**Four-axis benchtop SCARA arm**

**Who needs it**
- Builders of small assembly cells, to load, sort and screw parts. They fit it into many layouts and repair it on the customer's floor with hand tools.

**Work**
- Reach 600 mm; usable from 280 mm outward, over at least 240°.
- Lift stroke 300 mm, going at least 100 mm below the feet. Roll ±360°.
- Payload 10 kg rated, 20 kg at reduced speed.
- Short downward presses of 510 N anywhere in reach.
- Shoulder and elbow 375°/s, lift 1.4 m/s, roll 1,000°/s.
- With 10 kg, shoulder and elbow each reach full speed alone in 0.4 s. Roll does so in 0.5 s with a tool of 0.8 kg m².
- Repeatability ±0.05 mm in the plane; roll play at most 0.02°.
- The load stays up when power fails and can be released by hand. No homing run after a power cut.

**Fit**
- Feet on our pedestal top, 300 x 250 mm, with four M10 on 220 x 205 mm.
- At most 900 mm high in any pose; at most 45 kg.
- Customers' tools clamp on a 25 h7 shaft end. They need a 26-pin high-density D-sub and two 6 mm air lines on the outer arm.
- Our drive cabinet gives 220 V AC, 2,200 W of motor power and 24 V for brakes. Its cables end in MIL-C-5015 shell 28 plugs: 22 power contacts, 26 encoder contacts.

**Surroundings**
- Dry workshop, 5 to 40 °C.
- ISO 10218-1 and IEC 60204-1.

**Volume, cost, service**
- 500 a year.
- Manufacturing cost at most €5,000 each, without cabinet.
- The cable set is replaced as one unit. The shoulder drive is replaced without taking the arm off its base.

The designer's answer:

**1. Load cases come first**
A 510 N press tilts the shoulder with 510 x 0.6 = 306 N m and the elbow with 510 x 0.4 = 204 N m, once the links are 200 and 400 mm. Full speed in 0.4 s means 6.54 / 0.4 = 16.4 rad/s².

**2. Links of 200 and 400 mm**
Two links of 300 mm would work closer in than the brief asks. But the outer arm must hold the elbow drive, the roll drive, the lift drive and the shaft in one row. The elbow's well (51.5), the roll drive's plate with its tension lugs (96), the lift drive's risers (120) and the rear of the nut housing (56) already add up to 323.5 mm. With 200 + 400 and ±150° at the elbow, the innermost radius is √(200² + 400² - 2 x 200 x 400 x cos 30°) = 248 mm.

**3. Shoulder and elbow without play**
A planetary gearhead with 1 arcmin of play would let the tool wander by 600 x tan(1/60°) = 0.17 mm. So both joints get strain wave units, whose crossed roller bearings are also the joint bearings.
- Shoulder: size 32, 50 to 1, 1 kW motor. The load gives 10 x 0.6² = 3.6 kg m²; arm and drive add about 5 (estimate). That takes 141 N m of 216 peak. The bearing should take 580 N m of tilt (estimate, to be tested), against 306.
- Elbow: size 25, 80 to 1, 400 W motor. 1.6 plus about 2.2 kg m² (estimate) takes 62 N m of 137 peak. The bearing is rated for 258 N m of tilt, against 204.

**4. One shaft lifts and turns**
A vertical slide carrying the roll drive would lift 3.7 kg of motor and gearhead, and flex their cables over 300 mm. A hollow ball screw spline with two rotary nuts keeps both drives still. Its length follows from the stroke: 58 tool end + 20 collars + 300 stroke + 6 overtravel + 160 across nuts, buffers and seat = 544 mm. Both nut pulleys sit between the nuts and reach back over their bodies, because any added height there lengthens the shaft.

**5. Two belts**
- Lift: lead 25 mm, HTD 5M belt, 29 to 42 teeth. Rated thrust is 1.27 x 42/29 x 2π/0.025 = 462 N before losses, 410 N counted. A 510 N press is therefore short-time work, within the motor's peak.
- Roll: 0.8 x 17.45 / 0.5 = 28 N m is needed. A belt alone gives under 2 N m rated, so a 15 to 1 planetary gearhead drives it, 20.45 to 1 in all. Here planetary play is acceptable: 1/60° x 22/30 = 0.012° at the shaft. That saves a third strain wave unit, which serves the cost aim. Peak is held to 48 N m, since 48 / 0.0382 m = 1,260 N, and the 8M aramid belt works up to 1,400 N.

**6. Holding the load**
The shaft can sink by turning either nut, so both motors have brakes of 1.3 N m. With 20 kg and about 1 kg of shaft, the lift brake sees 206 x 0.025/2π x 29/42 = 0.57 N m. A button on the outer arm releases both brakes, with the cabinet's 24 V. The load then sinks unless it is propped; a warning beside the button is still to be added. In a power failure that supply can be gone too, so each arm comes with a release pack: two 12 V, 1.2 Ah lead-acid batteries in series, a fuse, a charger and a shell 28 plug wired for the release supply only. It takes the place of the cabinet's power plug, so the drives are cut off meanwhile. Both brakes draw 2 x 7 / 24 = 0.58 A, which the pack gives for about an hour. Between uses it stays on its charger.

**7. Cables go over the joints**
The motor shafts occupy both joint centres, and the eleven lines need 22.5 mm. Hollow-shaft drives would cost more. A conduit therefore arches from the base to within 5 mm of the elbow axis. It ends on a steel panel on four posts, so the cover carries no pull, and a P-clip grips the bundle under each fitting. Slots 8 mm wide in base and panel let the finished harness in sideways. Two cells, each with its own diode, keep the encoders counting.

**8. Bodies for 500 a year**
- Base: 6061 profile, sawn and milled. Its section is constant, and a casting would need the same faces milled.
- Inner arm and outer frame: 6061-T6, milled from plate and pocketed for mass.
- Cover: 3 mm ABS V0, injection moulded. Formed sheet would thin in the narrow tower round the shaft. From 20 to 5 °C it shrinks about 0.4 mm more than the frame, so the frame's spigot stands 1 mm short at the elbow.
- Guard tube: 2.5 mm ABS V0, injection moulded with its lid, and cemented over the tip of the cover's tower.
- Panels, hatches and tray: laser-cut 304.
- Pulleys: 7075-T6, turned, with milled grooves.

**9. Ends of travel**
Steel posts of 16 mm in bored holes stop the joints at ±135.5° and ±150.5° through urethane sleeves. Clamp collars and urethane buffers end the stroke. A key, a pin and a flat on the shaft set the zeros of shoulder, elbow and roll.

**Making**
- Bore the elbow's two seats in the frame in one set-up; cut the spline nut's seat and the housing's dowel holes together in the other.
- Cut the housing's nut seat and its dowel holes in one set-up.
- Drill and tap small threads in jigs.

**Assembly and service**
1. Screw both reducers and the stops to the inner arm, then add the shoulder ring and drive.
2. Lower this onto the base's dowels and screw it from below.
3. Add the frame, then the elbow drive.
4. Fit the spline nut, its pulley and the roll drive.
5. Fit the lift drive on its risers, then the housing, then the shaft with the screw nut. Run the stroke before tightening the nut and housing, then tension the belt.
6. Cement the guard tube to the cover's tower. Fit boards, posts and panel; pass the harness's arm end through the cover's window and lay it in; close base and cover.

The shoulder drive comes out through the floor hatch, with the arm left on the base. Hex keys and spanners fit the screws and nuts; whether they reach them all on the customer's floor is to be tried.

**Check against the brief**
- Reach 600 mm: met. From 280 mm over 240°: met; the narrowest sector is about 266°, at 280 mm. The controller must hold |J1 + 2 x J2| to 300° to spare the conduit.
- Stroke 300 mm: met. Lowest tool end: met, 138 mm below the feet. On a plain bench top, away from its edge, only 162 mm of stroke is usable.
- Roll ±360°: met.
- Payload 10 and 20 kg, press 510 N: bearing and brake figures hold; to be tested for deflection.
- Speeds: shoulder 3,125 rpm of 4,500; elbow 5,000 of 5,000, with no margin (if overshoot trips its drive, it needs a lower ratio); lift 4,870 of 5,000; roll 3,410 of 5,000. To be tested. The screw nut turns at 3,360 rpm, so its supplier must confirm a high-speed version. Full lift and full roll together can ask 5,110 rpm of the lift motor, so the controller must then slow one.
- Acceleration: estimates hold; to be tested.
- Repeatability: to be tested. Roll play: 0.012° from the gearhead; the whole train is to be tested.
- Holding: 0.57 of 1.3 N m; to be tested. Release by hand: met while the cabinet gives 24 V; in a power failure the release pack, which isn't in the model yet, must feed the button with the 0.58 A at 24 V that both brakes need. No homing run: provided by the cells; to be tested.
- Pedestal: met, feet 250 x 226 mm, 11 mm holes on 220 x 205 mm.
- Height: the guard tube over the shaft stands at 723 mm. The conduit stands at 684 mm with the arm straight and rises as it folds; to be tested.
- Mass: the pieces add up to about 36.8 kg without the harness (estimate), which leaves 8.2 kg to the limit; to be weighed.
- Shaft end, tool services, cabinet plugs, 2,200 W: met, by 58 mm of 25 h7, a 26-pin D-sub and two 6 mm unions, shell 28 sockets with 22 and 26 contacts, and motors of 1,000 + 3 x 400 = 2,200 W.
- 5 to 40 °C: cover gap met in the cold, 0.4 of 1 mm; seals, grease, cells and the motors' heat under the closed cover to be tested.
- ISO 10218-1 and IEC 60204-1: to be assessed, together with the time it takes to plug in the release pack. The upper collar sinks into the cover's tower, where it would pinch a finger. A fixed guard tube with a closed top therefore stands on the tower and encloses the collar over the whole stroke: the shaft's cap rises to 712 mm at the stop, and the lid's underside is at 720 mm. The shaft stays 248 mm from the shoulder's axis, and the conduit's rear leg reaches out to 184 + 17 = 201 mm. The tube's foot, 31 mm in radius, thus clears it by about 15 mm in any pose; how far the real conduit sways is to be tested. One 6 mm hose led through the hollow shaft slides out by an 8 mm hole in the lid; a second one has to run outside the shaft. The rising shaft must push up to 300 mm of this hose out through the lid: whether it slides or folds up in the tube, and whether its loop above the lid stays under 900 mm, is to be tested; if not, both hoses must run outside. The lower collar closes on its buffer under the arm, in the open: a guard there is still to be designed.
- Cost: not costed; prices at 500 a year must be added up before release. The sawn base, laser-cut plates, like motors for lift and roll, and the planetary roll drive serve it.
- Cable set as one unit: met; its lines of up to 6.5 mm pass the 8 mm slots. Shoulder drive: met only if the pedestal's top has an opening under the base; otherwise the base must be unbolted from it. Only motor, flange and wave generator come out this way; the rest of the reducer needs the arm off. The buyer must be asked about both.

design.py (build123d, millimetres) builds the pieces and their assembly, and ends with product, the parts list, where each made piece names the folder of its shop programs. Its other words: bodies: what moves as one, the first standing still; joins: how the copies of a body hold; joints: a tree, each at 0 in the pose drawn; stops: copies that meet at the end of a range; couples: gears, screws, belts and cables; cables: drawn only; order: each copy with the way it comes from, and how far; show: about six seconds of the product at work; stands: false if it is held, hung or bolted down; mounted: what a wall, door or bench holds; carries: the load of its use; yearly: how many are made in a year; spec: the ratings, loads, sizes and flows of such a product; drives: what moves each axis; tools: tool points with their payload; unit: two parts of one bought reducer or screw. Part 1 of 4:

FILE: design.py
"""Four-axis benchtop SCARA arm: 600 mm reach, 300 mm stroke, 10 kg rated payload."""
import math

from build123d import *


# ---------------------------------------------------------------- axes
LINK_1, LINK_2 = 200, 400
REACH = LINK_1 + LINK_2
J1_RANGE, J2_RANGE, J4_RANGE = 135, 150, 360
J1_STOP, J2_STOP = J1_RANGE + 0.5, J2_RANGE + 0.5  # where the urethane is met
# Folded back over the base, the outer arm would meet the conduit: the controller also holds |J1 + 2 x J2| to 300, which keeps it 5 mm off.
STROKE, OVERTRAVEL = 300, 3
J1_RATIO, J2_RATIO, GEARHEAD_RATIO = 50, 80, 15

# ---------------------------------------------------------------- screws and holes
# Every screw but those of covers, plugs and earths is set with medium threadlocker.
PITCH = {3: 0.5, 4: 0.7, 5: 0.8, 6: 1}
CLEAR = {3: 3.4, 4: 4.5, 5: 5.5, 6: 6.6}
COUNTERBORE = {4: 7.6, 5: 9.5}
CAP_HEAD = {3: (5.5, 2.5), 4: (7, 3), 5: (8.5, 4), 6: (10, 5)}  # ISO 4762: head, key
BUTTON_HEAD = {3: (5.7, 1.65, 2), 4: (7.6, 2.2, 2.5), 5: (9.5, 2.75, 3)}  # ISO 7380: head, height, key
WASHER = {4: (4.3, 8, 0.8), 5: (5.3, 10, 1), 6: (6.4, 12, 1.6)}  # M5 and M6 to ISO 7089; M4 to DIN 6798 A, without its teeth
LEAD_IN = 0.5
FIT = 0.04  # play of a spigot, taken off the shaft
DOWEL_D, DOWEL_L, DOWEL_GRIP, DOWEL_PLAY = 5, 16, 0.02, 0.03
GAUGE = 4  # the key and the pin with which J1 and J2 are set to zero


def circle_of(d, count, start=0):
    """Places evenly spaced on a circle."""
    return [polar(d / 2, start + 360 * k / count) for k in range(count)]


def polar(r, angle):
    return r * math.cos(math.radians(angle)), r * math.sin(math.radians(angle))


def grid(xs, y):
    """Places in pairs, to both sides of the x axis."""
    return [(x, side * y) for x in xs for side in (1, -1)]


def shifted(places, dx):
    return [(x + dx, y) for x, y in places]


# ---------------------------------------------------------------- base
BASE_FRONT, BASE_L, BASE_W, BASE_H, BASE_CORNER = 92, 250, 180, 165, 10
BASE_REAR = BASE_FRONT - BASE_L
BASE_MID = BASE_FRONT - BASE_L / 2
BASE_WALL, BASE_FLOOR, BASE_CEILING, BASE_FILLET = 10, 12, 151, 6
FOOT_W, FOOT_T, FOOT_FILLET, RELIEF_W, RELIEF_H = 226, 15, 2, 156, 3
FOOT_HOLE, FOOT_HOLES = 11, grid((BASE_MID - 110, BASE_MID + 110), 102.5)  # four M10 on 220 x 205; their ISO 7089 washers lie clear of the fillet
FOOT_DOWEL, FOOT_DOWEL_DEPTH = 6, 8
FOOT_DOWELS = [(BASE_MID + x, FOOT_HOLES[0][1]) for x in (-80, 80)]
SEAT_D, SEAT_Z, BASE_BORE = 172, 164, 126
HATCH_OPENING, HATCH_CORNER = 146, 40  # the J1 drive is changed through the floor, with the arm left on
HATCH_SIDE, HATCH_T, HATCH_ROUND, HATCH_SCREWS = 154, 1, 6, grid((-68, 68), 68)
CONDUIT_BASE_X = -137  # the arm clears the fitting by 8 at its limit, and by 1 with the stop's sleeves squeezed flat
HARNESS_SLOT = 8  # from each fitting's hole to the rear edge: the finished harness is laid in sideways, line by line
BASE_EARTH_AT = (CONDUIT_BASE_X, 0)  # on the floor
PANEL_T, REAR_T = 2, 4
PANEL_SCREWS, PANEL_LOW_ROW, PANEL_TOP_ROW = [(u, v) for u in (-85, 85) for v in (9, 80, 152)], 7.5, 158
FRONT_SCREWS = PANEL_SCREWS + [(0, PANEL_LOW_ROW), (0, PANEL_TOP_ROW)]
REAR_SCREWS = PANEL_SCREWS + [(u, PANEL_TOP_ROW) for u in (-45, 45)]  # to both sides of the harness's slot
PANEL_THREAD = 9.5

# rear panel, seen from behind
POWER_AT, SIGNAL_AT, BASE_DSUB_AT, EARTH_AT = (50, 45), (-50, 45), (0, 76), (36, 80)
BASE_UNIONS = [(-11, 45), (11, 45)]
BATTERY_HATCH_AT, BATTERY_OPENING, BATTERY_HATCH, BATTERY_CORNER = (0, 123), (136, 48), (160, 58), 3
# on the battery hatch, from its middle
BATTERY_HATCH_SCREWS, BATTERY_BOARD_AT = grid((-74, 74), 20), (-41, 0)
CLIPS_AT, CLIP_TURNS = [(42, -1), (28, 1)], (90, -90)

# ---------------------------------------------------------------- shoulder ring and stops
RING_D, RING_T, RING_SPIGOT, RING_RECESS, RING_BORE, RING_PLAY = 170, 13, 4, 2, 83, 0.2
RING_SINK = 5.5  # counterbores of the circular spline's screws
RING_SCREWS = circle_of(146, 8, 22.5)
RING_TOP = SEAT_Z + RING_T
RING_DOWELS = [polar(76, a) for a in (45, 180)]  # the ring fits the base one way only
# Steel posts, sunk in bored holes, carry the stops' load; their screws only keep them in. J1's meets a solid lug of the ring
# A crash at full speed crushes the sleeves and dents the posts' seats, but the arm stays within the stops.
STOP_D, STOP_L, STOP_SINK, STOP_GAP = 16, 36, 5.5, 1
BUMPER_D, BUMPER_H, BUMPER_BORE = 26, 6, 15.5  # a sleeve, stretched over a post
J1_STOP_R, J2_STOP_R, J2_BUMPER_R = 81, 66, 72
STOP_LUG_R, STOP_LUG_H, STOP_STEP_R, STOP_STEP_H = 71.5, 12.5, 67, 8  # the step passes under the reducer's screw heads
STOP_LUG_APEX = -BUMPER_D / 2 / math.sin(math.radians(J1_STOP))  # where the planes of the lug's two end faces meet
J2_BUMPER_LEAD = math.degrees(math.acos((J2_STOP_R ** 2 + J2_BUMPER_R ** 2 - ((STOP_D + BUMPER_D) / 2) ** 2) / (2 * J2_STOP_R * J2_BUMPER_R)))
J2_BUMPERS = [polar(J2_BUMPER_R, side * (J2_STOP + J2_BUMPER_LEAD)) for side in (1, -1)]

# ---------------------------------------------------------------- reducers, motors and their flanges
# Hat-type strain wave units; z runs from the circular spline's face into the unit.
GEAR_32 = dict(d=142, length=44, spline_d=110, ring_from=16, cam_r=40, wall=0.8, teeth=18, roller=6, m=5, thread=12, inner_pcd=100, outer_pcd=132, seals=(88, 119, 80))
GEAR_25 = dict(d=110, length=37, spline_d=86, ring_from=10, cam_r=31, wall=0.7, teeth=14, roller=4.5, m=4, thread=10, inner_pcd=77, outer_pcd=102, seals=(67, 91, 61))
HAT_FLANGE, CAM_WEB = 4, 4
CORD, GROOVE_W, GROOVE_DEPTH = 1.5, 2.15, 1.15
# Servo motors; z runs from the mounting face into the motor.
SERVO_80 = dict(side=80, stator=104, length=130, lug=8, pilot=70, pcd=90, m=6, shaft=19, shaft_l=35, end_m=6, key=(6, 20, 3.5), seal=35, hub=30)
SERVO_60 = dict(side=60, stator=92, length=117, lug=7, pilot=50, pcd=70, m=5, shaft=14, shaft_l=30, end_m=5, key=(5, 16, 3), seal=28, hub=24)
# J3's and J4's motors are of the flat type: a short, wide stator in front, then a holding brake on the same shaft.
SERVO_FLAT = dict(SERVO_60, front=(80, 52), stator=81, length=106, lug=8, pilot=70, pcd=90, m=6)
PILOT_H, SEAL_W, SEAL_GRIP, PLUG_OFFSET = 3, 7, 0.25, 10
PLUG_L, PLUG_W, PLUG_H, PLUG_TONGUE, PLUG_GLAND = 22, 16, 12, 4, 8
FLANGE_T, FLANGE_SPIGOT, FLANGE_RECESS, FLANGE_GROOVE = 12, 7, 3.5, 15.5
J1_FLANGE_D, J1_FLANGE_SCREWS = 124, circle_of(114, 4, 22.5)
J2_FLANGE_D, J2_FLANGE_SCREWS = 102, [polar(46, a) for a in (20, 160, 200, 340)]
# Precision planetary gearhead; z runs from its mounting face toward the motor.
GEARHEAD_L, GEARHEAD_D, GEARHEAD_ADAPTER, GEARHEAD_THREAD, GEARHEAD_KEY_HOLE = 70, 70, 18, 12, 8
GEARHEAD_FLANGE, GEARHEAD_FLANGE_T, GEARHEAD_PILOT, GEARHEAD_PILOT_H, GEARHEAD_SCREWS = 86, 7, 64, 7, circle_of(79, 8, 22.5)
OUTPUT_D, OUTPUT_L, OUTPUT_BORE, OUTPUT_THREAD = 40, 19.5, 20, 10  # its output flange: ISO 9409-1, 31.5, with seven M5 and a dowel
OUTPUT_DOWEL, *OUTPUT_SCREWS = circle_of(31.5, 8)


def spline_holes(gear):
    return circle_of(gear["inner_pcd"], 16, 11.25)


def outer_holes(gear):
    return circle_of(gear["outer_pcd"], 12, 15)


def motor_holes(servo):
    return circle_of(servo["pcd"], 4, 45)


# ---------------------------------------------------------------- inner arm
ARM_Z, ARM_T, ARM_R1, ARM_R2 = 191, 59, 74, 61
ARM_TOP = ARM_Z + ARM_T
J1_GEAR_Z = RING_TOP - RING_RECESS
SHOULDER_DEPTH = J1_GEAR_Z + GEAR_32["length"] - ARM_Z
HAT_RELIEF = 2  # room over each flexspline's diaphragm
CAP_FROM, CAP_R, CAP_CORNER, CAP_SINK, CAP_RIM = 94, 53, 12, 4, 9
ARM_POCKET, POCKET_CORNER = 19, 10
CAP_SCREWS = grid((110, 160, 200), CAP_R - CAP_RIM / 2) + [(LINK_1 + CAP_R - CAP_RIM / 2, 0)]

# ---------------------------------------------------------------- outer frame; heights from its underside
FRAME_Z, FRAME_R, SEAM, DECK, LUG_TOP = 258, 57, 39, 47, 55
FRAME_RECESS, FRAME_BORE, FRAME_WELL, FRAME_WELL_D, FRAME_SINK = 4, 64, 16, 103, 4.4
J2_GEAR_Z = FRAME_Z + FRAME_RECESS
ELBOW_DEPTH = ARM_TOP - (J2_GEAR_Z - GEAR_25["length"])
CHANNEL_FROM, CHANNEL_R, CHANNEL_FLOOR, BAY_FLOOR, NUT_SEAT, NUT_WELL_D = 100, 40.5, 14, 5, 8, 79
BAYS = [(100, 180), (188, 268), (276, 352)]  # between cross ribs
PULLEY_WELL_D = 83  # room round the roll belt
DECK_Z = FRAME_Z + DECK
J1_STOP_DEPTH, J2_STOP_DEPTH = (STOP_L + STOP_GAP - gap for gap in (ARM_Z - RING_TOP, FRAME_Z - ARM_TOP))
COVER_SCREWS_X, COVER_SCREW_H = (60, 190, 320), 4.5
BLOCK_FLAT, BLOCK_W, BLOCK_H, BLOCK_T, BLOCK_FOOT = 1.5, 40, 52, 15, 2
BLOCK_STEP, BLOCK_RELIEF, BLOCK_SINK = 36, 2.5, 5
BLOCK_SCREWS = [(-7, 7), (7, 7)]
BLOCK_DOWELS, BLOCK_DOWEL_D, BLOCK_DOWEL_L, BLOCK_DOWEL_IN = [(0, 7), (0, 30)], 4, 10, 4
ZERO_HOLE, ZERO_HOLE_DEPTH = (LINK_1 - FRAME_R + BLOCK_FLAT - BLOCK_T, 0), 10  # in the inner arm, under the block's slot
BRAKE_BOARD_X = 74
FRAME_EARTH_AT = (64, -36)  # clear of the tension screws' key

# ---------------------------------------------------------------- cover; heights from its rim
COVER_Z = FRAME_Z + SEAM
COVER_H, COVER_WALL, COVER_DRAFT, COVER_EDGE, COVER_PLAY = 198, 3, 1, 5, 0.2
ROOF = [(160, COVER_H), (262, 192.5), (340, 179), (375, 166), (408, 145), (434, 118), (460, 75)]
ROOF_END_SLOPE = 65
TOWER_H, TOWER_R, TOWER_TAPER, TOWER_BLEND, TOWER_LIP = 225, 27, 4.5, 8, 0.8
MOUTH_GAP, THROAT_L = 3, 25  # low in the stroke the upper collar sinks into the tower, this far from its rounded lip all round
WINDOW_FROM, WINDOW_TO, WINDOW_W, WINDOW_CORNER, WINDOW_LIP, LIP_T, LIP_ROOT = -20, 98, 54, 12, 3.2, 2, 1
SPIGOT_R = FRAME_R - COVER_WALL - COVER_PLAY
SPIGOT_SHORT = 1  # at the elbow, for the cover to shrink in the cold; the spigot's nose centres the tower on the quill

# ---------------------------------------------------------------- quill and its nuts
QUILL_Z, QUILL_L, QUILL_D, QUILL_LEAD = 92, 544, 25, 25
QUILL_BORE = 18
TOOL_END = 58
QUILL_FLAT, QUILL_FLAT_L, QUILL_FLAT_Z = 1, 10, 25  # parallel to the frame's side at J4's zero
END_M, END_PITCH, END_THREAD, END_RELIEF, END_NECK, END_D, END_T, END_KEY = 20, 1.5, 11, 2.5, 17.7, 32, 3, 12  # the quill's cap
COLLAR_D, COLLAR_T, COLLAR_SLIT, COLLAR_SCREW_R, COLLAR_SEAT, COLLAR_NOTCH = 44, 10, 1.5, 17, 6, 8  # the screw's head lies within the rim
COLLAR_TURNS = (-35, -75)
BUFFER_D, BUFFER_T = 42, 5
BUFFER_SEAT_T, BUFFER_SEAT_HOLE, BUFFER_SEAT_CORNER = 5, 27, 8
NOSE_Z, NOSE_D = 238, 42
STROKE_UP = NOSE_Z - BUFFER_T - OVERTRAVEL - (QUILL_Z + TOOL_END + COLLAR_T)
# The guard tube over the quill's upper end: room round the collar and over the cap at the upper stop, then its lap over the tower
GUARD_GAP, GUARD_ROOM, GUARD_WALL, GUARD_DRAFT, GUARD_LAP, GUARD_GLUE, GUARD_HOSE_HOLE = 2, 8, 2.5, 0.5, 20, 0.1, 8
GUARD_H = QUILL_Z + QUILL_L + END_T + STROKE_UP + OVERTRAVEL + GUARD_ROOM - COVER_Z - TOWER_H
# Rotary nuts; z runs from the nut's lower end
SPLINE_NUT = dict(length=63, body=62, ring=(20, 54), flange_d=78, flange=(28, 35), pcd=70, m=4, race=46, head_pcd=36)
SCREW_NUT = dict(length=65, body=72, ring=(32, 66), flange_d=92, flange=(58, 66), pcd=81, m=5, race=52, head_pcd=38)
J4_HUB_M, J4_HUB_THREAD = 5, 12  # the screws in the spline nut's head clamp the pulley that carries the roll torque
BUFFER_SEAT_Z = QUILL_Z + QUILL_L - COLLAR_T - (STROKE - STROKE_UP) - OVERTRAVEL - BUFFER_T - BUFFER_SEAT_T
SCREW_NUT_Z = BUFFER_SEAT_Z - SCREW_NUT["flange"][1]
HOUSING_H = SCREW_NUT_Z + SCREW_NUT["flange"][0] - DECK_Z
HOUSING_R, HOUSING_CENTRE, HOUSING_REAR, HOUSING_CORNER = 51.5, -3, -56, 3
TUNNEL_R, TUNNEL_H, HOUSING_GRIP = 38, 47, 30
HOUSING_SCREWS, HOUSING_DOWELS = grid((-48, -24), 45), grid((-8,), 46)  # a key passes the nut's flange


def nut_holes(nut):
    return circle_of(nut["pcd"], 6, 30)


def head_holes(nut):
    return circle_of(nut["head_pcd"], 6)


# ---------------------------------------------------------------- belt drives
# ISO 13050 H5M and H8M. land, back: from the pitch line; groove: depth, bottom radius, tip radius; tooth: height, radius, root fillet
HTD_5M = dict(pitch=5, land=0.57, back=1.17, groove=(2.16, 1.56, 0.48), tooth=(2.06, 1.49, 0.43))
HTD_8M = dict(pitch=8, land=0.69, back=1.5, groove=(3.38, 2.46, 0.8), tooth=(3.38, 2.46, 0.76))  # zero-gap grooves, cut to the tooth itself: no weight takes up J4's play
GROOVE_FLARE = 7
J3_BELT = dict(HTD_5M, teeth=90, small=29, large=42, width=15, z=339)
J4_BELT = dict(HTD_8M, teeth=90, small=22, large=30, width=20, z=290)  # pulls 600 N at rated torque and 1260 at peak
PULLEY_WEB, PULLEY_HUB_D, PULLEY_HOLE, PULLEY_SINK, PULLEY_LEAD_IN = 7, 60, 26.4, 4.4, 1
J3_FACE, J4_FACE, J4_CUP, J4_CUP_DEPTH, J4_RECESS = 17, 23, 64, 15.5, 48
J3_MOTOR_RIM_D, J3_RIM_T, J3_HUB_D, J3_HUB_L = 48, 1.5, 28, 5.5
DISC_T, RIM_SCREWS, RIM_THREAD = 2, circle_of(30, 3, 60), 7.5  # each drive pulley's lower flange is a steel disc
J4_RIM_D, J4_RIM_T, J4_DRIVE_FACE = 60, 3.5, 22
KEYWAY_DEPTH = {14: 2.3, 19: 2.8}  # DIN 6885, in the hub


def pitch_r(belt, pulley):
    return belt[pulley] * belt["pitch"] / (2 * math.pi)


def tip_r(belt, pulley):
    return pitch_r(belt, pulley) - belt["land"]


def centres(belt):
    """The distance between the pulleys at which the belt is taut."""
    r1, r2 = pitch_r(belt, "small"), pitch_r(belt, "large")
    free = belt["teeth"] * belt["pitch"] - math.pi * (r1 + r2)
    return (free + math.sqrt(free ** 2 - 8 * (r2 - r1) ** 2)) / 4


J3_X, J4_X = LINK_2 - centres(J3_BELT), LINK_2 - centres(J4_BELT)  # from the elbow
PLATE_T, PLATE_W, PLATE_REAR, PLATE_FRONT, PLATE_CORNER, PLATE_SINK = 8, 102, -42, 42, 3, 4.4
RAIL_Y, SLOT_TRAVEL, TENSION_THREAD = 46, 6, 12
PLATE_SLOTS = grid((-20, 20), RAIL_Y)
LUG_FROM, LUG_L, LUG_W, NOTCH = -54, 8, 11, 4.5
J3_TEETH_Z, J4_TEETH_Z, J4_DRIVE_Z = J3_BELT["z"] - J3_FACE / 2, J4_BELT["z"] - J4_FACE / 2, J4_BELT["z"] - J4_DRIVE_FACE / 2
J3_PLATE_Z = J3_TEETH_Z + SERVO_FLAT["shaft_l"] - PLATE_T  # the shaft ends level with the pulley's teeth
RISER_T, RISER_H, RISER_FOOT = 10, J3_PLATE_Z - DECK_Z, 10
RISER_FROM, RISER_TO, RISER_BODY_TO, RISER_SCREWS = -74, 46, 32, (-68, 40)

# ---------------------------------------------------------------- user panel, fittings and electrics
POST_L, POST_AF, POST_M, POST_STUD, POST_THREAD, POST_RELIEF, POST_NECK = 199, 10, 6, 11, 10.5, 2, 2.3
POSTS = [polar(43, a) for a in (60, 120, 240, 300)]
J2_MOTOR_Z = FRAME_Z + FRAME_WELL + FLANGE_T
USER_Z, USER_T, USER_R, USER_TO, USER_CORNER = J2_MOTOR_Z + POST_L, 3, 49, 105, 8
CONDUIT_ARM_X, ARM_UNIONS, ARM_DSUB_X, BUTTON_X = 5, grid((43,), 11), 63, 80
CONDUIT_D = 34.5  # over its corrugations
FITTING_D, FITTING_H, FITTING_BORE, FITTING_SOCKET, FITTING_FLOOR = 42, 40, 26, 34.8, 12
FITTING_M, FITTING_PITCH, FITTING_THREAD = 32, 1.5, 12  # M32 x 1.5
UNION_M, UNION_OUT, UNION_IN, BUTTON_M, PANEL_PLAY = 14, 22, 17, 12, 0.3
SOCKET_SIDE, SOCKET_BACK, SOCKET_DEPTH, SOCKET_SCREWS = 50.8, 41.3, 14, grid((-19.85, 19.85), 19.85)  # MIL-C-5015, MS3102 shell 28
DSUB_BACK, DSUB_DEPTH, DSUB_SCREWS = (27.5, 10.7), 13, [(-16.65, 0), (16.65, 0)]  # IEC 60807-3 shell A
CUTOUT_PLAY = 0.7
SOCKET_CUTOUT, DSUB_CUTOUT = SOCKET_BACK + CUTOUT_PLAY, [size + CUTOUT_PLAY for size in DSUB_BACK]
JACK_AF, JACK_H, JACK_STUD, JACK_D, JACK_PITCH, JACK_THREAD = 4.75, 4.8, 5, 2.845, 0.635, 4.2  # 4-40 UNC, for the jackscrews of the tool's plug
USER_PLUG, USER_TONGUE = (26, 10, 10), (22, 6, 5)
CELL_D, CELL_L = 14.5, 50.5  # ER14505
CLIP_BORE, CLIP_T, CLIP_REACH = 14, 1, 14  # squeezes the thinnest cell too
CELL_H = CLIP_BORE / 2 + CLIP_T + 0.2
BOARD_T, BOARD_HOLE, BOARD_CORNER, STANDOFF_L = 1.6, 3.2, 2, 8
BATTERY_BOARD, BATTERY_BOARD_HOLES = (52, 44), grid((-22, 22), 18)
BRAKE_BOARD, BRAKE_BOARD_HOLES = (34, 62), grid((-12, 12), 27)

# ---------------------------------------------------------------- what holds the harness
BUNDLE_D = 22.5  # as the lines lie packed, before the clamp squeezes them
OUTER_LINES = {"J2 encoder": 5.5, "air 1": 6, "J4 power": 6.5, "J4 encoder": 5.5, "J3 encoder": 5.5, "J3 power": 6.5, "air 2": 6, "J2 power": 6.5}
BUNDLE = {  # each line's diameter and its place in the bundle
    **{name: (d, circle_of(BUNDLE_D - d, 8, 22.5)[k]) for k, (name, d) in enumerate(OUTER_LINES.items())},
    "user": (6, (1.8, 0.4)), "brake": (4, (-2.8, -1.7)), "earth": (3, (-2.5, 2.3))}
# A rubber-lined P-clip under each conduit fitting, on a bracket; sizes from the bundle's axis and the face that the bracket hangs on.
P_CLIP_D = 22  # diameter of the cable, pipe or hose that it holds
P_CLIP_W = 12  # width of the steel band
P_CLIP_T = 0.8  # thickness of the band
P_CLIP_LINER = 1.5  # thickness of the rubber under the band
P_CLIP_BEND = 1.5  # inner radius of the upper leg's bend
P_CLIP_HOLE = 5.3  # screw hole
P_CLIP_HX = 16.0  # from the bundle's axis to the screw
P_CLIP_END = 22.0  # from the bundle's axis to the legs' end
P_CLIP_RUN = 8.41  # straight rubber on the lower leg
P_CLIP_ARC = 301  # how far the rubber goes round the loop
P_CLIP_WIDE = 14.4  # width over the rubber
CLAMP_R, CLAMP_LEGS, CLAMP_DROP = P_CLIP_D / 2 + P_CLIP_LINER + P_CLIP_T, 2 * P_CLIP_T + 0.2, 17
BRACKET_T, BRACKET_H, BRACKET_FROM, BRACKET_TO, BRACKET_STEP, BRACKET_THREAD = 12, 24, 8, 49, (27, 10), 9  # the step passes under the fitting's nut
BRACKET_BEVEL = 4  # keeps its outer corner under the user panel, clear of the cover
BRACKET_SCREWS, BRACKET_TURN = [(CLAMP_R + BRACKET_T / 2, y) for y in (35, 44)], 90  # in the arm it is turned to the rear
BASE_BRACKET_SCREWS = shifted(BRACKET_SCREWS, CONDUIT_BASE_X)
ARM_BRACKET_SCREWS = [(CONDUIT_ARM_X - y, x) for x, y in BRACKET_SCREWS]
# The tray hangs under the user panel. A short rail leads to J4's plugs, a long one past that motor to J3's; power lies under them, feedback on top.
HANGER_L, HANGER_STUD, HANGERS, TIE_BAR_L, STANDOFF_AF = 30, 8, grid((91,), 16), 60, 7
TRAY_TOP, TRAY_RAIL_Y, TRAY_RAIL_W, TRAY_BRIDGE_W, TRAY_CORNER = USER_Z - HANGER_L, 38.5, 10, 12, 2
TRAY_Z, TRAY_FROM, TRAY_TO, TRAY_NECK, TRAY_NOTCH = TRAY_TOP - USER_T, 70, 196, 7, (5, 3, 1)
RAIL_TIES = [(78, TRAY_RAIL_Y), *[(x, -TRAY_RAIL_Y) for x in (78, 133, 188)]]
TRAY_NOTCHES = [(x, y + side * (TRAY_NECK + TRAY_NOTCH[1]) / 2) for x, y in RAIL_TIES for side in (1, -1)]
TIE_W, TIE_T, TIE_HEAD, TIE_GRIP = 3.6, 1.2, (6.4, 4.6, 6.2), 0.1
ON_RAIL = {"encoder": (5.5, USER_T + 2.75), "power": (6.5, -3.25), "coil": (3, -8)}  # diameter, and height over the rail's underside
# The thin leads that run down to the deck are tied to two bars under the tray: diameter, and the flat on which each lies.
ON_BARS = [{"J4 coil": (3, 120), "button": (3, 180)}, {"brake": (4, 120), "earth": (3, 180), "J3 coil": (3, 240)}]
BAR_TIE_Z = TRAY_Z - TIE_BAR_L + 8

UP, DOWN = (Align.CENTER, Align.CENTER, Align.MIN), (Align.CENTER, Align.CENTER, Align.MAX)


# ================================================================ features
def top(z, x=0, y=0):
    """A face that looks up."""
    return Plane((x, y, z))


def under(z, x=0, y=0):
    """A face that looks down."""
    return Plane((x, y, z), x_dir=(1, 0, 0), z_dir=(0, 0, -1))


def facing(origin, way, along=(0, 0, 1)):
    """An upright face that looks along way; along is its second axis."""
    return Plane(origin, x_dir=Vector(along).cross(Vector(way)), z_dir=way)


def on(face, places=((0, 0),)):
    return [Location(face) * Pos(*place) for place in places]


def drill(face, places, d, depth):
    with Locations(*on(face, places)):
        Cylinder(d / 2, depth, align=DOWN, mode=Mode.SUBTRACT)


def tap(face, places, m, depth):
    """Blind threads, drilled three pitches deeper."""
    drill(face, places, m, depth)
    drill(face, places, m - PITCH[m], depth + 3 * PITCH[m])


def counterbore(face, places, m, sink, depth):
    drill(face, places, COUNTERBORE[m], sink)
    drill(face, places, CLEAR[m], depth)


def bore(face, d, depth):
    """A seat with its lead-in."""
    drill(face, [(0, 0)], d, depth)
    with Locations(face):
        Cone(d / 2, d / 2 + LEAD_IN, LEAD_IN, align=DOWN, mode=Mode.SUBTRACT)


def section(corners):
    """Half a section (r, z) of a round piece."""
    with BuildSketch(Plane.XZ) as half:
        Polygon(*corners, align=None)
    return half.sketch


def eased(corners):
    """Corners (r, z) of a turned profile; a third number is a chamfer there."""
    out = []
    for before, corner, after in zip(corners[-1:] + corners[:-1], corners, corners[1:] + corners[:1]):
        if len(corner) == 2:
            out.append(corner)
            continue
        for other in (before, after):
            share = corner[2] / math.dist(corner[:2], other[:2])
            out.append(tuple(a + (b - a) * share for a, b in zip(corner[:2], other[:2])))
    return out


def bay(x0, x1, width, corner, z=0):
    """A rounded rectangle about the x axis."""
    with BuildSketch(top(z, (x0 + x1) / 2)) as outline:
        RectangleRounded(x1 - x0, width, corner)
    return outline.sketch


def tongue(square_end, centre, r, corner, z=0):
    """An outline about the x axis, square at one end and round about centre at the other."""
    with BuildSketch(top(z)) as outline:
        with BuildLine():
            FilletPolyline((centre, r), (square_end, r), (square_end, -r), (centre, -r), radius=corner)
            ThreePointArc((centre, -r), (centre + math.copysign(r, centre - square_end), 0), (centre, r))
        make_face()
    return outline.sketch


def link(r0, r1, length, z=0):
    """The outline round two circles."""
    lean = math.degrees(math.asin((r0 - r1) / length))
    (x0, y0), (x1, y1) = polar(r0, 90 - lean), polar(r1, 90 - lean)
    with BuildSketch(top(z)) as outline:
        with BuildLine():
            ThreePointArc((x0, y0), (-r0, 0), (x0, -y0))
            Line((x0, -y0), (length + x1, -y1))
            ThreePointArc((length + x1, -y1), (length + r1, 0), (length + x1, y1))
            Line((length + x1, y1), (x0, y0))
        make_face()
    return outline.sketch


def hexagon(af, z=0):
    with BuildSketch(top(z)) as outline:
        RegularPolygon(af / 2, 6, major_radius=False)
    return outline.sketch


def keyway(servo, z0, z1):
    """A hub's keyway, toward +x."""
    with Locations((0, 0, z0)):
        Box(servo["shaft"] / 2 + KEYWAY_DEPTH[servo["shaft"]], servo["key"][0], z1 - z0, align=(Align.MIN, Align.CENTER, Align.MIN), mode=Mode.SUBTRACT)


def groove_side(belt, pulley, inset=0):
    """Half the groove on +x, or a line inset from it: where it leaves the rim, both ends of its flank, and the centres of tip and bottom."""
    (depth, bottom, tip), r = belt["groove"], tip_r(belt, pulley)
    along, across = Vector(polar(1, GROOVE_FLARE)), Vector(polar(1, GROOVE_FLARE + 90))
    middle = Vector(r - depth + bottom, 0)
    aside = middle.dot(across) + bottom + tip
    corner = across * aside + along * math.sqrt((r - tip) ** 2 - aside ** 2)
    points = corner + corner.normalized() * (tip + inset), corner - across * (tip + inset), middle + across * (bottom - inset), corner, middle
    return [(point.X, point.Y) for point in points]


def belt_grooves(belt, pulley, z):
    """One of them looks toward -x."""
    (depth, bottom, tip), r = belt["groove"], tip_r(belt, pulley)
    rim, mouth, foot, _, _ = groove_side(belt, pulley)
    with BuildSketch() as groove:
        with BuildLine():
            Polyline((r + 1, 0), (r + 1, rim[1]), rim)
            RadiusArc(rim, mouth, tip)
            Line(mouth, foot)
            RadiusArc(foot, (r - depth, 0), -bottom)
            mirror(about=Plane.XZ)
        make_face()
    with BuildSketch(top(z)) as grooves:
        with PolarLocations(0, belt[pulley], start_angle=180):
            add(groove.sketch)
    return grooves.sketch


def harness_slot(x, edge, z0, z1):
    """From a conduit fitting's hole back to the edge."""
    with Locations((x, 0, z0)):
        Box(x - edge, HARNESS_SLOT, z1 - z0, align=(Align.MAX, Align.CENTER, Align.MIN), mode=Mode.SUBTRACT)


def stop_seat(face, places, depth):
    """Bored holes for stop posts, tapped in their floors."""
    for place in on(face, places):
        bore(Plane(place), STOP_D, depth)
    tap(face.offset(-depth), places, 5, STOP_THREAD)


# ================================================================ base
def make_base():
    with BuildPart() as base:
        with BuildSketch(Plane.YZ.offset(BASE_REAR)) as profile:
            Rectangle(BASE_W, BASE_H, align=(Align.CENTER, Align.MIN))
            fillet(profile.vertices().group_by(Axis.Y)[-1], BASE_CORNER)
            Rectangle(FOOT_W, FOOT_T, align=(Align.CENTER, Align.MIN))
            fillet(profile.vertices().filter_by_position(Axis.Y, FOOT_T - 1, FOOT_T + 1).sort_by(Axis.X)[1:-1], FOOT_FILLET)
            Rectangle(RELIEF_W, RELIEF_H, align=(Align.CENTER, Align.MIN), mode=Mode.SUBTRACT)
            with Locations((0, (BASE_FLOOR + BASE_CEILING) / 2)):
                RectangleRounded(BASE_W - 2 * BASE_WALL, BASE_CEILING - BASE_FLOOR, BASE_FILLET, mode=Mode.SUBTRACT)
        extrude(amount=BASE_L)
        drill(top(BASE_H), [(0, 0)], SEAT_D, BASE_H - SEAT_Z)
        bore(top(SEAT_Z), BASE_BORE, SEAT_Z - BASE_CEILING)
        drill(top(SEAT_Z), RING_SCREWS, CLEAR[6], SEAT_Z - BASE_CEILING)
        drill(top(SEAT_Z), RING_DOWELS, DOWEL_D - DOWEL_GRIP, DOWEL_L / 2)
        drill(top(BASE_H), [(CONDUIT_BASE_X, 0)], FITTING_M, BASE_H - BASE_CEILING)
        harness_slot(CONDUIT_BASE_X, BASE_REAR, BASE_CEILING, BASE_H)
        drill(top(BASE_H), BASE_BRACKET_SCREWS, CLEAR[4], BASE_H - BASE_CEILING)
        extrude(bay(-HATCH_OPENING / 2, HATCH_OPENING / 2, HATCH_OPENING, HATCH_CORNER), BASE_FLOOR, mode=Mode.SUBTRACT)
        drill(top(BASE_FLOOR), HATCH_SCREWS, 3, BASE_FLOOR)
        drill(top(BASE_FLOOR), [BASE_EARTH_AT], 4, BASE_FLOOR)
        drill(top(FOOT_T), FOOT_HOLES, FOOT_HOLE, FOOT_T)
        drill(top(FOOT_DOWEL_DEPTH), FOOT_DOWELS, FOOT_DOWEL, FOOT_DOWEL_DEPTH)
        tap(FRONT_FACE, FRONT_SCREWS, 4, PANEL_THREAD)
        tap(REAR_FACE, REAR_SCREWS, 4, PANEL_THREAD)
    return base.part


def make_floor_hatch():
    """Lies between the feet, clear of the table"""
    with BuildPart() as hatch:
        extrude(bay(-HATCH_SIDE / 2, HATCH_SIDE / 2, HATCH_SIDE, HATCH_ROUND), HATCH_T)
        drill(top(HATCH_T), HATCH_SCREWS, CLEAR[3], HATCH_T)
    return hatch.part


def panel_outline(screws):
    with BuildSketch() as outline:
        with Locations((0, RELIEF_H)):
            Rectangle(BASE_W, BASE_H - RELIEF_H, align=(Align.CENTER, Align.MIN))
        fillet(outline.vertices().group_by(Axis.Y)[-1], BASE_CORNER)
        with Locations(*screws):
            Circle(CLEAR[4] / 2, mode=Mode.SUBTRACT)
    return outline.sketch


def make_front_panel():
    with BuildPart() as panel:
        extrude(panel_outline(FRONT_SCREWS), PANEL_T)
    return panel.part


def about(centre, places):
    return [(centre[0] + x, centre[1] + y) for x, y in places]


SOCKET_HOLES = about(POWER_AT, SOCKET_SCREWS) + about(SIGNAL_AT, SOCKET_SCREWS)
REAR_THREADS = {3: SOCKET_HOLES + about(BASE_DSUB_AT, DSUB_SCREWS) + about(BATTERY_HATCH_AT, BATTERY_HATCH_SCREWS), 4: [EARTH_AT]}
BATTERY_HATCH_THREADS = {3: about(BATTERY_BOARD_AT, BATTERY_BOARD_HOLES), 4: CLIPS_AT}


def make_rear_panel():
    """Carries the sockets for the controller's cables, and is the harness's base end"""
    with BuildPart() as panel:
        extrude(panel_outline(REAR_SCREWS), REAR_T)
        drill(top(REAR_T), [POWER_AT, SIGNAL_AT], SOCKET_CUTOUT, REAR_T)
        drill(top(REAR_T), BASE_UNIONS, UNION_M + PANEL_PLAY, REAR_T)
        with BuildSketch():
            with Locations(BASE_DSUB_AT):
                Rectangle(*DSUB_CUTOUT)
            with Locations(BATTERY_HATCH_AT):
                RectangleRounded(*BATTERY_OPENING, BATTERY_CORNER)
        extrude(amount=REAR_T, mode=Mode.SUBTRACT)
        for m, places in REAR_THREADS.items():
            drill(top(REAR_T), places, m, REAR_T)
    return panel.part


def make_battery_hatch():
    """Comes off with the cells and their board on it, on one slack lead"""
    with BuildPart() as hatch:
        with BuildSketch():
            RectangleRounded(*BATTERY_HATCH, BATTERY_CORNER)
        extrude(amount=REAR_T)
        drill(top(REAR_T), BATTERY_HATCH_SCREWS, CLEAR[3], REAR_T)
        for m, places in BATTERY_HATCH_THREADS.items():
            drill(top(REAR_T), places, m, REAR_T)
    return hatch.part


STOP_LUG_TOP = RING_T + STOP_LUG_H
RING_PROFILE = eased([
    (RING_BORE / 2, -RING_SPIGOT, LEAD_IN), ((BASE_BORE - RING_PLAY) / 2, -RING_SPIGOT, LEAD_IN), ((BASE_BORE - RING_PLAY) / 2, 0), (RING_D / 2, 0, LEAD_IN),
    (RING_D / 2, STOP_LUG_TOP, LEAD_IN), (STOP_LUG_R, STOP_LUG_TOP, LEAD_IN), (STOP_LUG_R, RING_T + STOP_STEP_H), (STOP_STEP_R, RING_T + STOP_STEP_H), (STOP_STEP_R, RING_T),
    (GEAR_32["spline_d"] / 2, RING_T, LEAD_IN), (GEAR_32["spline_d"] / 2, RING_T - RING_RECESS), (RING_BORE / 2, RING_T - RING_RECESS, LEAD_IN)])
FLANGE_THREAD, RING_THREAD = 9.5, 15


def make_shoulder_ring():
    """At J1's zero a key slides from the slot of its lug into the arm's notch."""
    with BuildPart() as ring:
        revolve(section(RING_PROFILE))
        with BuildSketch(top(RING_T, STOP_LUG_APEX)):  # of the rim, only the stop's lug stays
            Circle(RING_D)
            Polygon((0, 0), polar(RING_D, J1_STOP), polar(RING_D, -J1_STOP), align=None, mode=Mode.SUBTRACT)
        extrude(amount=STOP_LUG_H, mode=Mode.SUBTRACT)
        with Locations((-RING_D / 2, 0, STOP_LUG_TOP)):
            Box(RING_D, GAUGE, GAUGE, align=DOWN, mode=Mode.SUBTRACT)
        counterbore(under(-RING_SPIGOT), spline_holes(GEAR_32), 5, RING_SINK, RING_T + RING_SPIGOT - RING_RECESS)
        tap(under(-RING_SPIGOT), [(x, -y) for x, y in J1_FLANGE_SCREWS], 5, FLANGE_THREAD)
        tap(under(0), RING_SCREWS, 6, RING_THREAD)
        drill(under(0), [(x, -y) for x, y in RING_DOWELS], DOWEL_D + DOWEL_PLAY, DOWEL_L / 2 + 1)
    return ring.part


def flange_profile(d, spigot, servo):
    """z runs from the motor's face toward the reducer."""
    pilot, seal, end = servo["pilot"] / 2, servo["seal"] / 2, FLANGE_T + FLANGE_SPIGOT
    return eased([
        (pilot, 0, LEAD_IN), (d / 2, 0, LEAD_IN), (d / 2, FLANGE_T, LEAD_IN), ((spigot - FIT) / 2, FLANGE_T), ((spigot - FIT) / 2, end, LEAD_IN),
        (seal, end, LEAD_IN), (seal, FLANGE_T - SEAL_W), (seal - 3, FLANGE_T - SEAL_W), (seal - 3, FLANGE_RECESS), (pilot, FLANGE_RECESS)])


def spigot_groove(spigot):
    """For the O-ring that shuts the reducer's grease in."""
    root, z0, z1 = spigot / 2 - GROOVE_DEPTH, FLANGE_GROOVE - GROOVE_W / 2, FLANGE_GROOVE + GROOVE_W / 2
    return section([(root, z0), (spigot / 2, z0), (spigot / 2, z1), (root, z1)])


def make_j1_motor_flange():
    """Centres the motor on the reducer and holds the lip seal"""
    with BuildPart() as flange:
        revolve(section(flange_profile(J1_FLANGE_D, RING_BORE, SERVO_80)))
        revolve(spigot_groove(RING_BORE), mode=Mode.SUBTRACT)
        drill(top(FLANGE_T), J1_FLANGE_SCREWS, CLEAR[5], FLANGE_T)
        drill(top(FLANGE_T), motor_holes(SERVO_80), SERVO_80["m"], FLANGE_T)
    return flange.part


def make_j2_motor_flange():
    """As at the shoulder; it also carries the user panel's posts"""
    with BuildPart() as flange:
        revolve(section(flange_profile(J2_FLANGE_D, FRAME_BORE, SERVO_60)))
        revolve(spigot_groove(FRAME_BORE), mode=Mode.SUBTRACT)
        drill(top(FLANGE_T), J2_FLANGE_SCREWS, CLEAR[5], FLANGE_T)
        drill(top(FLANGE_T), motor_holes(SERVO_60), SERVO_60["m"], FLANGE_T)
        drill(top(FLANGE_T), POSTS, POST_M, FLANGE_T)
    return flange.part


STOP_PROFILE = eased([
    (CLEAR[5] / 2, 0), ((STOP_D - FIT) / 2, 0, LEAD_IN), ((STOP_D - FIT) / 2, STOP_L, LEAD_IN),
    (COUNTERBORE[5] / 2, STOP_L), (COUNTERBORE[5] / 2, STOP_L - STOP_SINK), (CLEAR[5] / 2, STOP_L - STOP_SINK)])


def make_stop_post():
    with BuildPart() as post:
        revolve(section(STOP_PROFILE))
    return post.part


# ================================================================ inner arm
SHOULDER_THREAD, ELBOW_THREAD, STOP_THREAD, CAP_THREAD = 14, 9.5, 13, 7


def make_inner_arm():
    with BuildPart() as arm:
        extrude(link(ARM_R1, ARM_R2, LINK_1), ARM_T)
        chamfer(arm.edges().filter_by(Axis.Z, reverse=True), LEAD_IN)
        # the shoulder's reducer lies in the underside
        bore(under(0), GEAR_32["d"], SHOULDER_DEPTH)
        drill(under(SHOULDER_DEPTH), [(0, 0)], GEAR_32["spline_d"], HAT_RELIEF)
        tap(under(SHOULDER_DEPTH), outer_holes(GEAR_32), 5, SHOULDER_THREAD)
        stop_seat(under(0), [(J1_STOP_R, 0)], J1_STOP_DEPTH)
        with Locations((-ARM_R1, 0)):  # notch for J1's zero
            Box(ARM_R1, GAUGE, GAUGE, align=UP, mode=Mode.SUBTRACT)
        # the elbow's in the top
        bore(top(ARM_T, LINK_1), GEAR_25["d"], ELBOW_DEPTH)
        drill(top(ARM_T - ELBOW_DEPTH, LINK_1), [(0, 0)], GEAR_25["spline_d"], HAT_RELIEF)
        tap(top(ARM_T - ELBOW_DEPTH, LINK_1), outer_holes(GEAR_25), 4, ELBOW_THREAD)
        stop_seat(top(ARM_T, LINK_1), J2_BUMPERS, J2_STOP_DEPTH)
        drill(top(ARM_T), [ZERO_HOLE], GAUGE, ZERO_HOLE_DEPTH)
        # lightening pocket and the seat of its cap
        extrude(tongue(CAP_FROM, LINK_1, CAP_R, CAP_CORNER), CAP_SINK, mode=Mode.SUBTRACT)
        extrude(tongue(CAP_FROM + CAP_RIM, LINK_1, CAP_R - CAP_RIM, POCKET_CORNER), ARM_POCKET, mode=Mode.SUBTRACT)
        tap(under(CAP_SINK), CAP_SCREWS, 3, CAP_THREAD)
    return arm.part


def make_arm_cap():
    with BuildPart() as cap:
        extrude(tongue(CAP_FROM + PANEL_PLAY, LINK_1, CAP_R - PANEL_PLAY, CAP_CORNER), PANEL_T)
        drill(top(PANEL_T), CAP_SCREWS, CLEAR[3], PANEL_T)
    return cap.part


# ================================================================ outer arm
DECK_THREAD, COVER_THREAD, BLOCK_THREAD, SMALL_THREAD = 12, 6, 7.5, 7
DECK_M5 = shifted(PLATE_SLOTS, J4_X) + shifted(grid(RISER_SCREWS, RAIL_Y), J3_X) + shifted(HOUSING_SCREWS, LINK_2)
BLOCK_FACE = facing((BLOCK_FLAT - FRAME_R, 0, BLOCK_FOOT), (-1, 0, 0))


def side_faces(y, z):
    """Where the cover's screws sit."""
    return [facing((x, side * y, z), (0, side, 0)) for side in (-1, 1) for x in COVER_SCREWS_X]


def make_outer_frame():
    with BuildPart() as frame:
        extrude(link(FRAME_R, FRAME_R, LINK_2), SEAM)
        chamfer(frame.edges().group_by(Axis.Z)[0], LEAD_IN)
        extrude(Pos(SPIGOT_SHORT, 0) * link(SPIGOT_R, SPIGOT_R, LINK_2 - SPIGOT_SHORT, SEAM), DECK - SEAM)
        chamfer(frame.edges().group_by(Axis.Z)[-1], LEAD_IN)
        with Locations(BLOCK_FACE):
            Box(2 * FRAME_R, 2 * SEAM, BLOCK_FLAT, align=UP, mode=Mode.SUBTRACT)
        tap(BLOCK_FACE, BLOCK_SCREWS, 4, BLOCK_THREAD)
        drill(BLOCK_FACE, BLOCK_DOWELS, BLOCK_DOWEL_D - DOWEL_GRIP, BLOCK_DOWEL_IN + LEAD_IN)
        # elbow: the circular spline below, the motor's flange above
        bore(under(0), GEAR_25["spline_d"], FRAME_RECESS)
        drill(top(DECK), [(0, 0)], FRAME_WELL_D, DECK - FRAME_WELL)
        bore(top(FRAME_WELL), FRAME_BORE, FRAME_WELL)
        counterbore(top(FRAME_WELL), spline_holes(GEAR_25), 4, FRAME_SINK, FRAME_WELL - FRAME_RECESS)
        tap(top(FRAME_WELL), J2_FLANGE_SCREWS, 5, FLANGE_THREAD)
        stop_seat(under(0), [(J2_STOP_R, 0)], J2_STOP_DEPTH)
        # channel for the roll belt, with a ribbed floor
        extrude(tongue(CHANNEL_FROM, LINK_2, CHANNEL_R, POCKET_CORNER, CHANNEL_FLOOR), DECK, mode=Mode.SUBTRACT)
        for x0, x1 in BAYS:
            extrude(bay(x0, x1, 2 * CHANNEL_R, POCKET_CORNER, BAY_FLOOR), CHANNEL_FLOOR - BAY_FLOOR, mode=Mode.SUBTRACT)
        drill(top(DECK, LINK_2), [(0, 0)], PULLEY_WELL_D, DECK - CHANNEL_FLOOR)
        # seat of the spline nut
        drill(top(CHANNEL_FLOOR, LINK_2), [(0, 0)], NUT_WELL_D, CHANNEL_FLOOR - NUT_SEAT)
        bore(top(NUT_SEAT, LINK_2), SPLINE_NUT["body"], NUT_SEAT)
        drill(top(NUT_SEAT, LINK_2), nut_holes(SPLINE_NUT), 4, NUT_SEAT)
        # lugs for the roll belt's tension screws
        with Locations(*on(top(DECK, J4_X + LUG_FROM + LUG_L / 2), grid((0,), RAIL_Y))):
            Box(LUG_L, LUG_W, LUG_TOP - DECK, align=UP)
            Box(LUG_L, NOTCH, LUG_TOP - DECK, align=UP, mode=Mode.SUBTRACT)
        tap(top(DECK), DECK_M5, 5, DECK_THREAD)
        tap(top(DECK, BRAKE_BOARD_X), BRAKE_BOARD_HOLES, 3, SMALL_THREAD)
        tap(top(DECK), [FRAME_EARTH_AT], 4, DECK_THREAD)
        drill(top(DECK, LINK_2), HOUSING_DOWELS, DOWEL_D - DOWEL_GRIP, DOWEL_L / 2)
        for face in side_faces(SPIGOT_R, SEAM + COVER_SCREW_H):
            tap(face, [(0, 0)], 3, COVER_THREAD)
    return frame.part


def make_zero_block():
    """Stands behind the elbow; at J2's zero a pin slides down its slot into the inner arm's reamed hole."""
    with BuildPart() as block:
        Box(BLOCK_W, BLOCK_H, BLOCK_T, align=(Align.CENTER, Align.MIN, Align.MIN))
        with Locations((0, BLOCK_STEP)):
            Box(BLOCK_W, BLOCK_H, BLOCK_RELIEF, align=(Align.CENTER, Align.MIN, Align.MIN), mode=Mode.SUBTRACT)
        with Locations((0, 0, BLOCK_T)):
            Box(GAUGE, BLOCK_H, GAUGE / 2, align=(Align.CENTER, Align.MIN, Align.MAX), mode=Mode.SUBTRACT)
        counterbore(top(BLOCK_T), BLOCK_SCREWS, 4, BLOCK_SINK, BLOCK_T)
        drill(under(0), [(x, -y) for x, y in BLOCK_DOWELS], BLOCK_DOWEL_D + DOWEL_PLAY, BLOCK_DOWEL_L - BLOCK_DOWEL_IN + 1)
    return block.part

def cover_form(inset):
    """The cover as a solid: its outside, or with the wall as inset, the room in it."""
    r, lean = FRAME_R - inset, math.tan(math.radians(COVER_DRAFT))
    tower_foot, tower_r = ROOF[-2][1] - 20, TOWER_R - inset
    with BuildPart() as form:
        loft([link(r, r, LINK_2), link(r - lean * TOWER_H, r - lean * TOWER_H, LINK_2, TOWER_H)], ruled=True)
        with BuildSketch(Plane.XZ):
            with BuildLine():
                crown = Edge.make_spline([Vector(p) for p in ROOF], tangents=[Vector(1, 0), Vector(polar(1, -ROOF_END_SLOPE))])
                inward = [crown.tangent_at(crown.param_at_point(p)).cross(Vector(0, 0, 1)) for p in ROOF]
                roof = Spline([Vector(p) + way * inset for p, way in zip(ROOF, inward)], tangents=[(1, 0), polar(1, -ROOF_END_SLOPE)])
                Polyline(roof @ 1, (ROOF[-1][0], -1), (-2 * FRAME_R, -1), (-2 * FRAME_R, COVER_H - inset), roof @ 0)
            make_face()
        extrude(amount=2 * FRAME_R, both=True, mode=Mode.INTERSECT)
        fillet([e for e in form.edges() if e.bounding_box().min.Z > 1 and abs(e.center().Y) + abs(e.center().X - ROOF[0][0]) > 1], COVER_EDGE - inset)
        with Locations((LINK_2, 0, tower_foot)):
            Cone(tower_r + (TOWER_H - tower_foot) * math.tan(math.radians(TOWER_TAPER)), tower_r, TOWER_H - tower_foot, align=UP)
        fillet([e for e in form.edges(Select.NEW) if e.geom_type == GeomType.BSPLINE], TOWER_BLEND + inset)
        if not inset:
            fillet(form.edges().group_by(Axis.Z)[-1], TOWER_LIP)
    return form.part


def window_form(grow):
    """The user panel's window, drafted, down to the end of its lip."""
    foot = COVER_H - COVER_WALL - WINDOW_LIP
    with BuildPart() as form:
        outline = bay(WINDOW_FROM - grow, WINDOW_TO + grow, WINDOW_W + 2 * grow, WINDOW_CORNER + grow, foot)
        extrude(outline, COVER_H - foot - grow, taper=-3)
    return form.part


def lip_form():
    """The lip round the window, blended into the roof."""
    roof, skirt = COVER_H - COVER_WALL, LIP_T + 2 * LIP_ROOT
    with BuildPart() as form:
        add(window_form(LIP_T))
        extrude(bay(WINDOW_FROM - skirt, WINDOW_TO + skirt, WINDOW_W + 2 * skirt, WINDOW_CORNER + skirt, roof), COVER_WALL / 2)
        fillet(form.faces().filter_by(Plane.XY).sort_by(Axis.Z)[1].inner_wires()[0].edges(), LIP_ROOT)
    return form.part


MOUTH_R = COLLAR_D / 2 + MOUTH_GAP


def throat_form():
    """Opens the tower's tip for the upper collar, drafted, up to its lip."""
    with BuildPart() as form:
        with Locations((LINK_2, 0, TOWER_H - TOWER_LIP)):
            Cone(MOUTH_R + THROAT_L * math.tan(math.radians(COVER_DRAFT)), MOUTH_R, THROAT_L, align=DOWN)
    return form.part


def mouth_form():
    """Rounds the inner edge of the tower's lip."""
    low, high = (MOUTH_R, -TOWER_LIP), (MOUTH_R + TOWER_LIP, 0)
    with BuildPart() as form:
        with BuildSketch(Plane.XZ.shift_origin((LINK_2, 0, TOWER_H))):
            with BuildLine():
                Polyline(high, (0, 0), (0, -TOWER_LIP), low)
                RadiusArc(low, high, TOWER_LIP)
            make_face()
        revolve(axis=Axis((LINK_2, 0, 0), (0, 0, 1)))
    return form.part


def make_cover():
    with BuildPart() as cover:
        add(cover_form(0))
        add(cover_form(COVER_WALL), mode=Mode.SUBTRACT)
        add(throat_form(), mode=Mode.SUBTRACT)
        add(mouth_form(), mode=Mode.SUBTRACT)
        add(lip_form())
        add(window_form(0), mode=Mode.SUBTRACT)
        for face in side_faces(FRAME_R, COVER_SCREW_H):
            drill(face, [(0, 0)], CLEAR[3], 2 * COVER_WALL)
    return cover.part


# z = 0 is the tower's tip, on which the tube's inner shoulder rests
GUARD_TOP_R, GUARD_SOCKET_R = COLLAR_D / 2 + GUARD_GAP, TOWER_R + GUARD_GLUE
GUARD_FOOT_R = GUARD_TOP_R + GUARD_H * math.tan(math.radians(GUARD_DRAFT))
GUARD_SKIRT_R = GUARD_SOCKET_R + GUARD_LAP * math.tan(math.radians(TOWER_TAPER))
GUARD_PROFILE = eased([
    (GUARD_HOSE_HOLE / 2, GUARD_H), (GUARD_TOP_R, GUARD_H), (GUARD_FOOT_R, 0), (GUARD_SOCKET_R, 0), (GUARD_SKIRT_R, -GUARD_LAP),
    (GUARD_SKIRT_R + GUARD_WALL, -GUARD_LAP, LEAD_IN), (GUARD_SOCKET_R + GUARD_WALL, 0), (GUARD_FOOT_R + GUARD_WALL, GUARD_WALL),
    (GUARD_TOP_R + GUARD_WALL, GUARD_H + GUARD_WALL, 1), (GUARD_HOSE_HOLE / 2, GUARD_H + GUARD_WALL)])


def make_guard_tube():
    """Keeps fingers from the upper collar over the whole stroke; a hose from the hollow quill leaves through its lid"""
    with BuildPart() as guard:
        revolve(section(GUARD_PROFILE))
    return guard.part


def make_nut_housing():
    """Holds the screw nut over the spline nut; the lift belt runs out through its tunnel"""
    with BuildPart() as housing:
        extrude(tongue(HOUSING_REAR, HOUSING_CENTRE, HOUSING_R, HOUSING_CORNER), HOUSING_H)
        extrude(tongue(2 * HOUSING_REAR, 0, TUNNEL_R, HOUSING_CORNER), TUNNEL_H, mode=Mode.SUBTRACT)
        bore(top(HOUSING_H), SCREW_NUT["body"], HOUSING_H)
        tap(top(HOUSING_H), nut_holes(SCREW_NUT), 5, FLANGE_THREAD)
        counterbore(top(HOUSING_H), HOUSING_SCREWS, 5, HOUSING_H - HOUSING_GRIP, HOUSING_H)
        drill(under(0), HOUSING_DOWELS, DOWEL_D + DOWEL_PLAY, DOWEL_L / 2 + 1)
    return housing.part


def make_buffer_seat():
    """Lies on the screw nut's standing ring, clear of the nut, so that the quill can't jam on its lower stop"""
    with BuildPart() as seat:
        with BuildSketch():
            Polygon(*nut_holes(SCREW_NUT), align=None)
            offset(amount=BUFFER_SEAT_CORNER)
            Circle(BUFFER_SEAT_HOLE / 2, mode=Mode.SUBTRACT)
        extrude(amount=BUFFER_SEAT_T)
        drill(top(BUFFER_SEAT_T), nut_holes(SCREW_NUT), CLEAR[5], BUFFER_SEAT_T)
    return seat.part


PLATE_EDGE, TENSION_SCREWS = facing((PLATE_REAR, 0, PLATE_T / 2), (-1, 0, 0)), [(-RAIL_Y, 0), (RAIL_Y, 0)]


def motor_plate(pilot):
    """Slides on its slots, drawn back by two screws in its rear edge"""
    with BuildPart() as plate:
        extrude(bay(PLATE_REAR, PLATE_FRONT, PLATE_W, PLATE_CORNER), PLATE_T)
        bore(top(PLATE_T), pilot, PLATE_T)
        with BuildSketch():
            with Locations(*PLATE_SLOTS):
                SlotCenterToCenter(SLOT_TRAVEL, CLEAR[5])
        extrude(amount=PLATE_T, mode=Mode.SUBTRACT)
        tap(PLATE_EDGE, TENSION_SCREWS, 4, TENSION_THREAD)
    return plate.part


def make_j3_motor_plate():
    with BuildPart() as plate:
        add(motor_plate(SERVO_FLAT["pilot"]))
        drill(top(PLATE_T), motor_holes(SERVO_FLAT), SERVO_FLAT["m"], PLATE_T)
    return plate.part


def make_j4_motor_plate():
    with BuildPart() as plate:
        add(motor_plate(GEARHEAD_PILOT))
        counterbore(under(0), GEARHEAD_SCREWS, 4, PLATE_SINK, PLATE_T)
    return plate.part


RISER_OUTLINE = [
    (RISER_FROM, 0), (RISER_TO, 0), (RISER_TO, RISER_FOOT), (RISER_BODY_TO, RISER_FOOT), (RISER_BODY_TO, RISER_H), (LUG_FROM + LUG_L, RISER_H),
    (LUG_FROM + LUG_L, RISER_H + PLATE_T), (LUG_FROM, RISER_H + PLATE_T), (LUG_FROM, RISER_FOOT), (RISER_FROM, RISER_FOOT)]


def make_riser():
    """Lifts the J3 plate over both belts"""
    with BuildPart() as riser:
        extrude(section(RISER_OUTLINE), RISER_T / 2, both=True)
        with Locations((LUG_FROM + LUG_L / 2, 0, RISER_H)):
            Box(LUG_L, NOTCH, PLATE_T, align=UP, mode=Mode.SUBTRACT)
        drill(top(RISER_FOOT), [(x, 0) for x in RISER_SCREWS], CLEAR[5], RISER_FOOT)
        tap(top(RISER_H), [(x, 0) for x, y in PLATE_SLOTS if y > 0], 5, DECK_THREAD)
    return riser.part
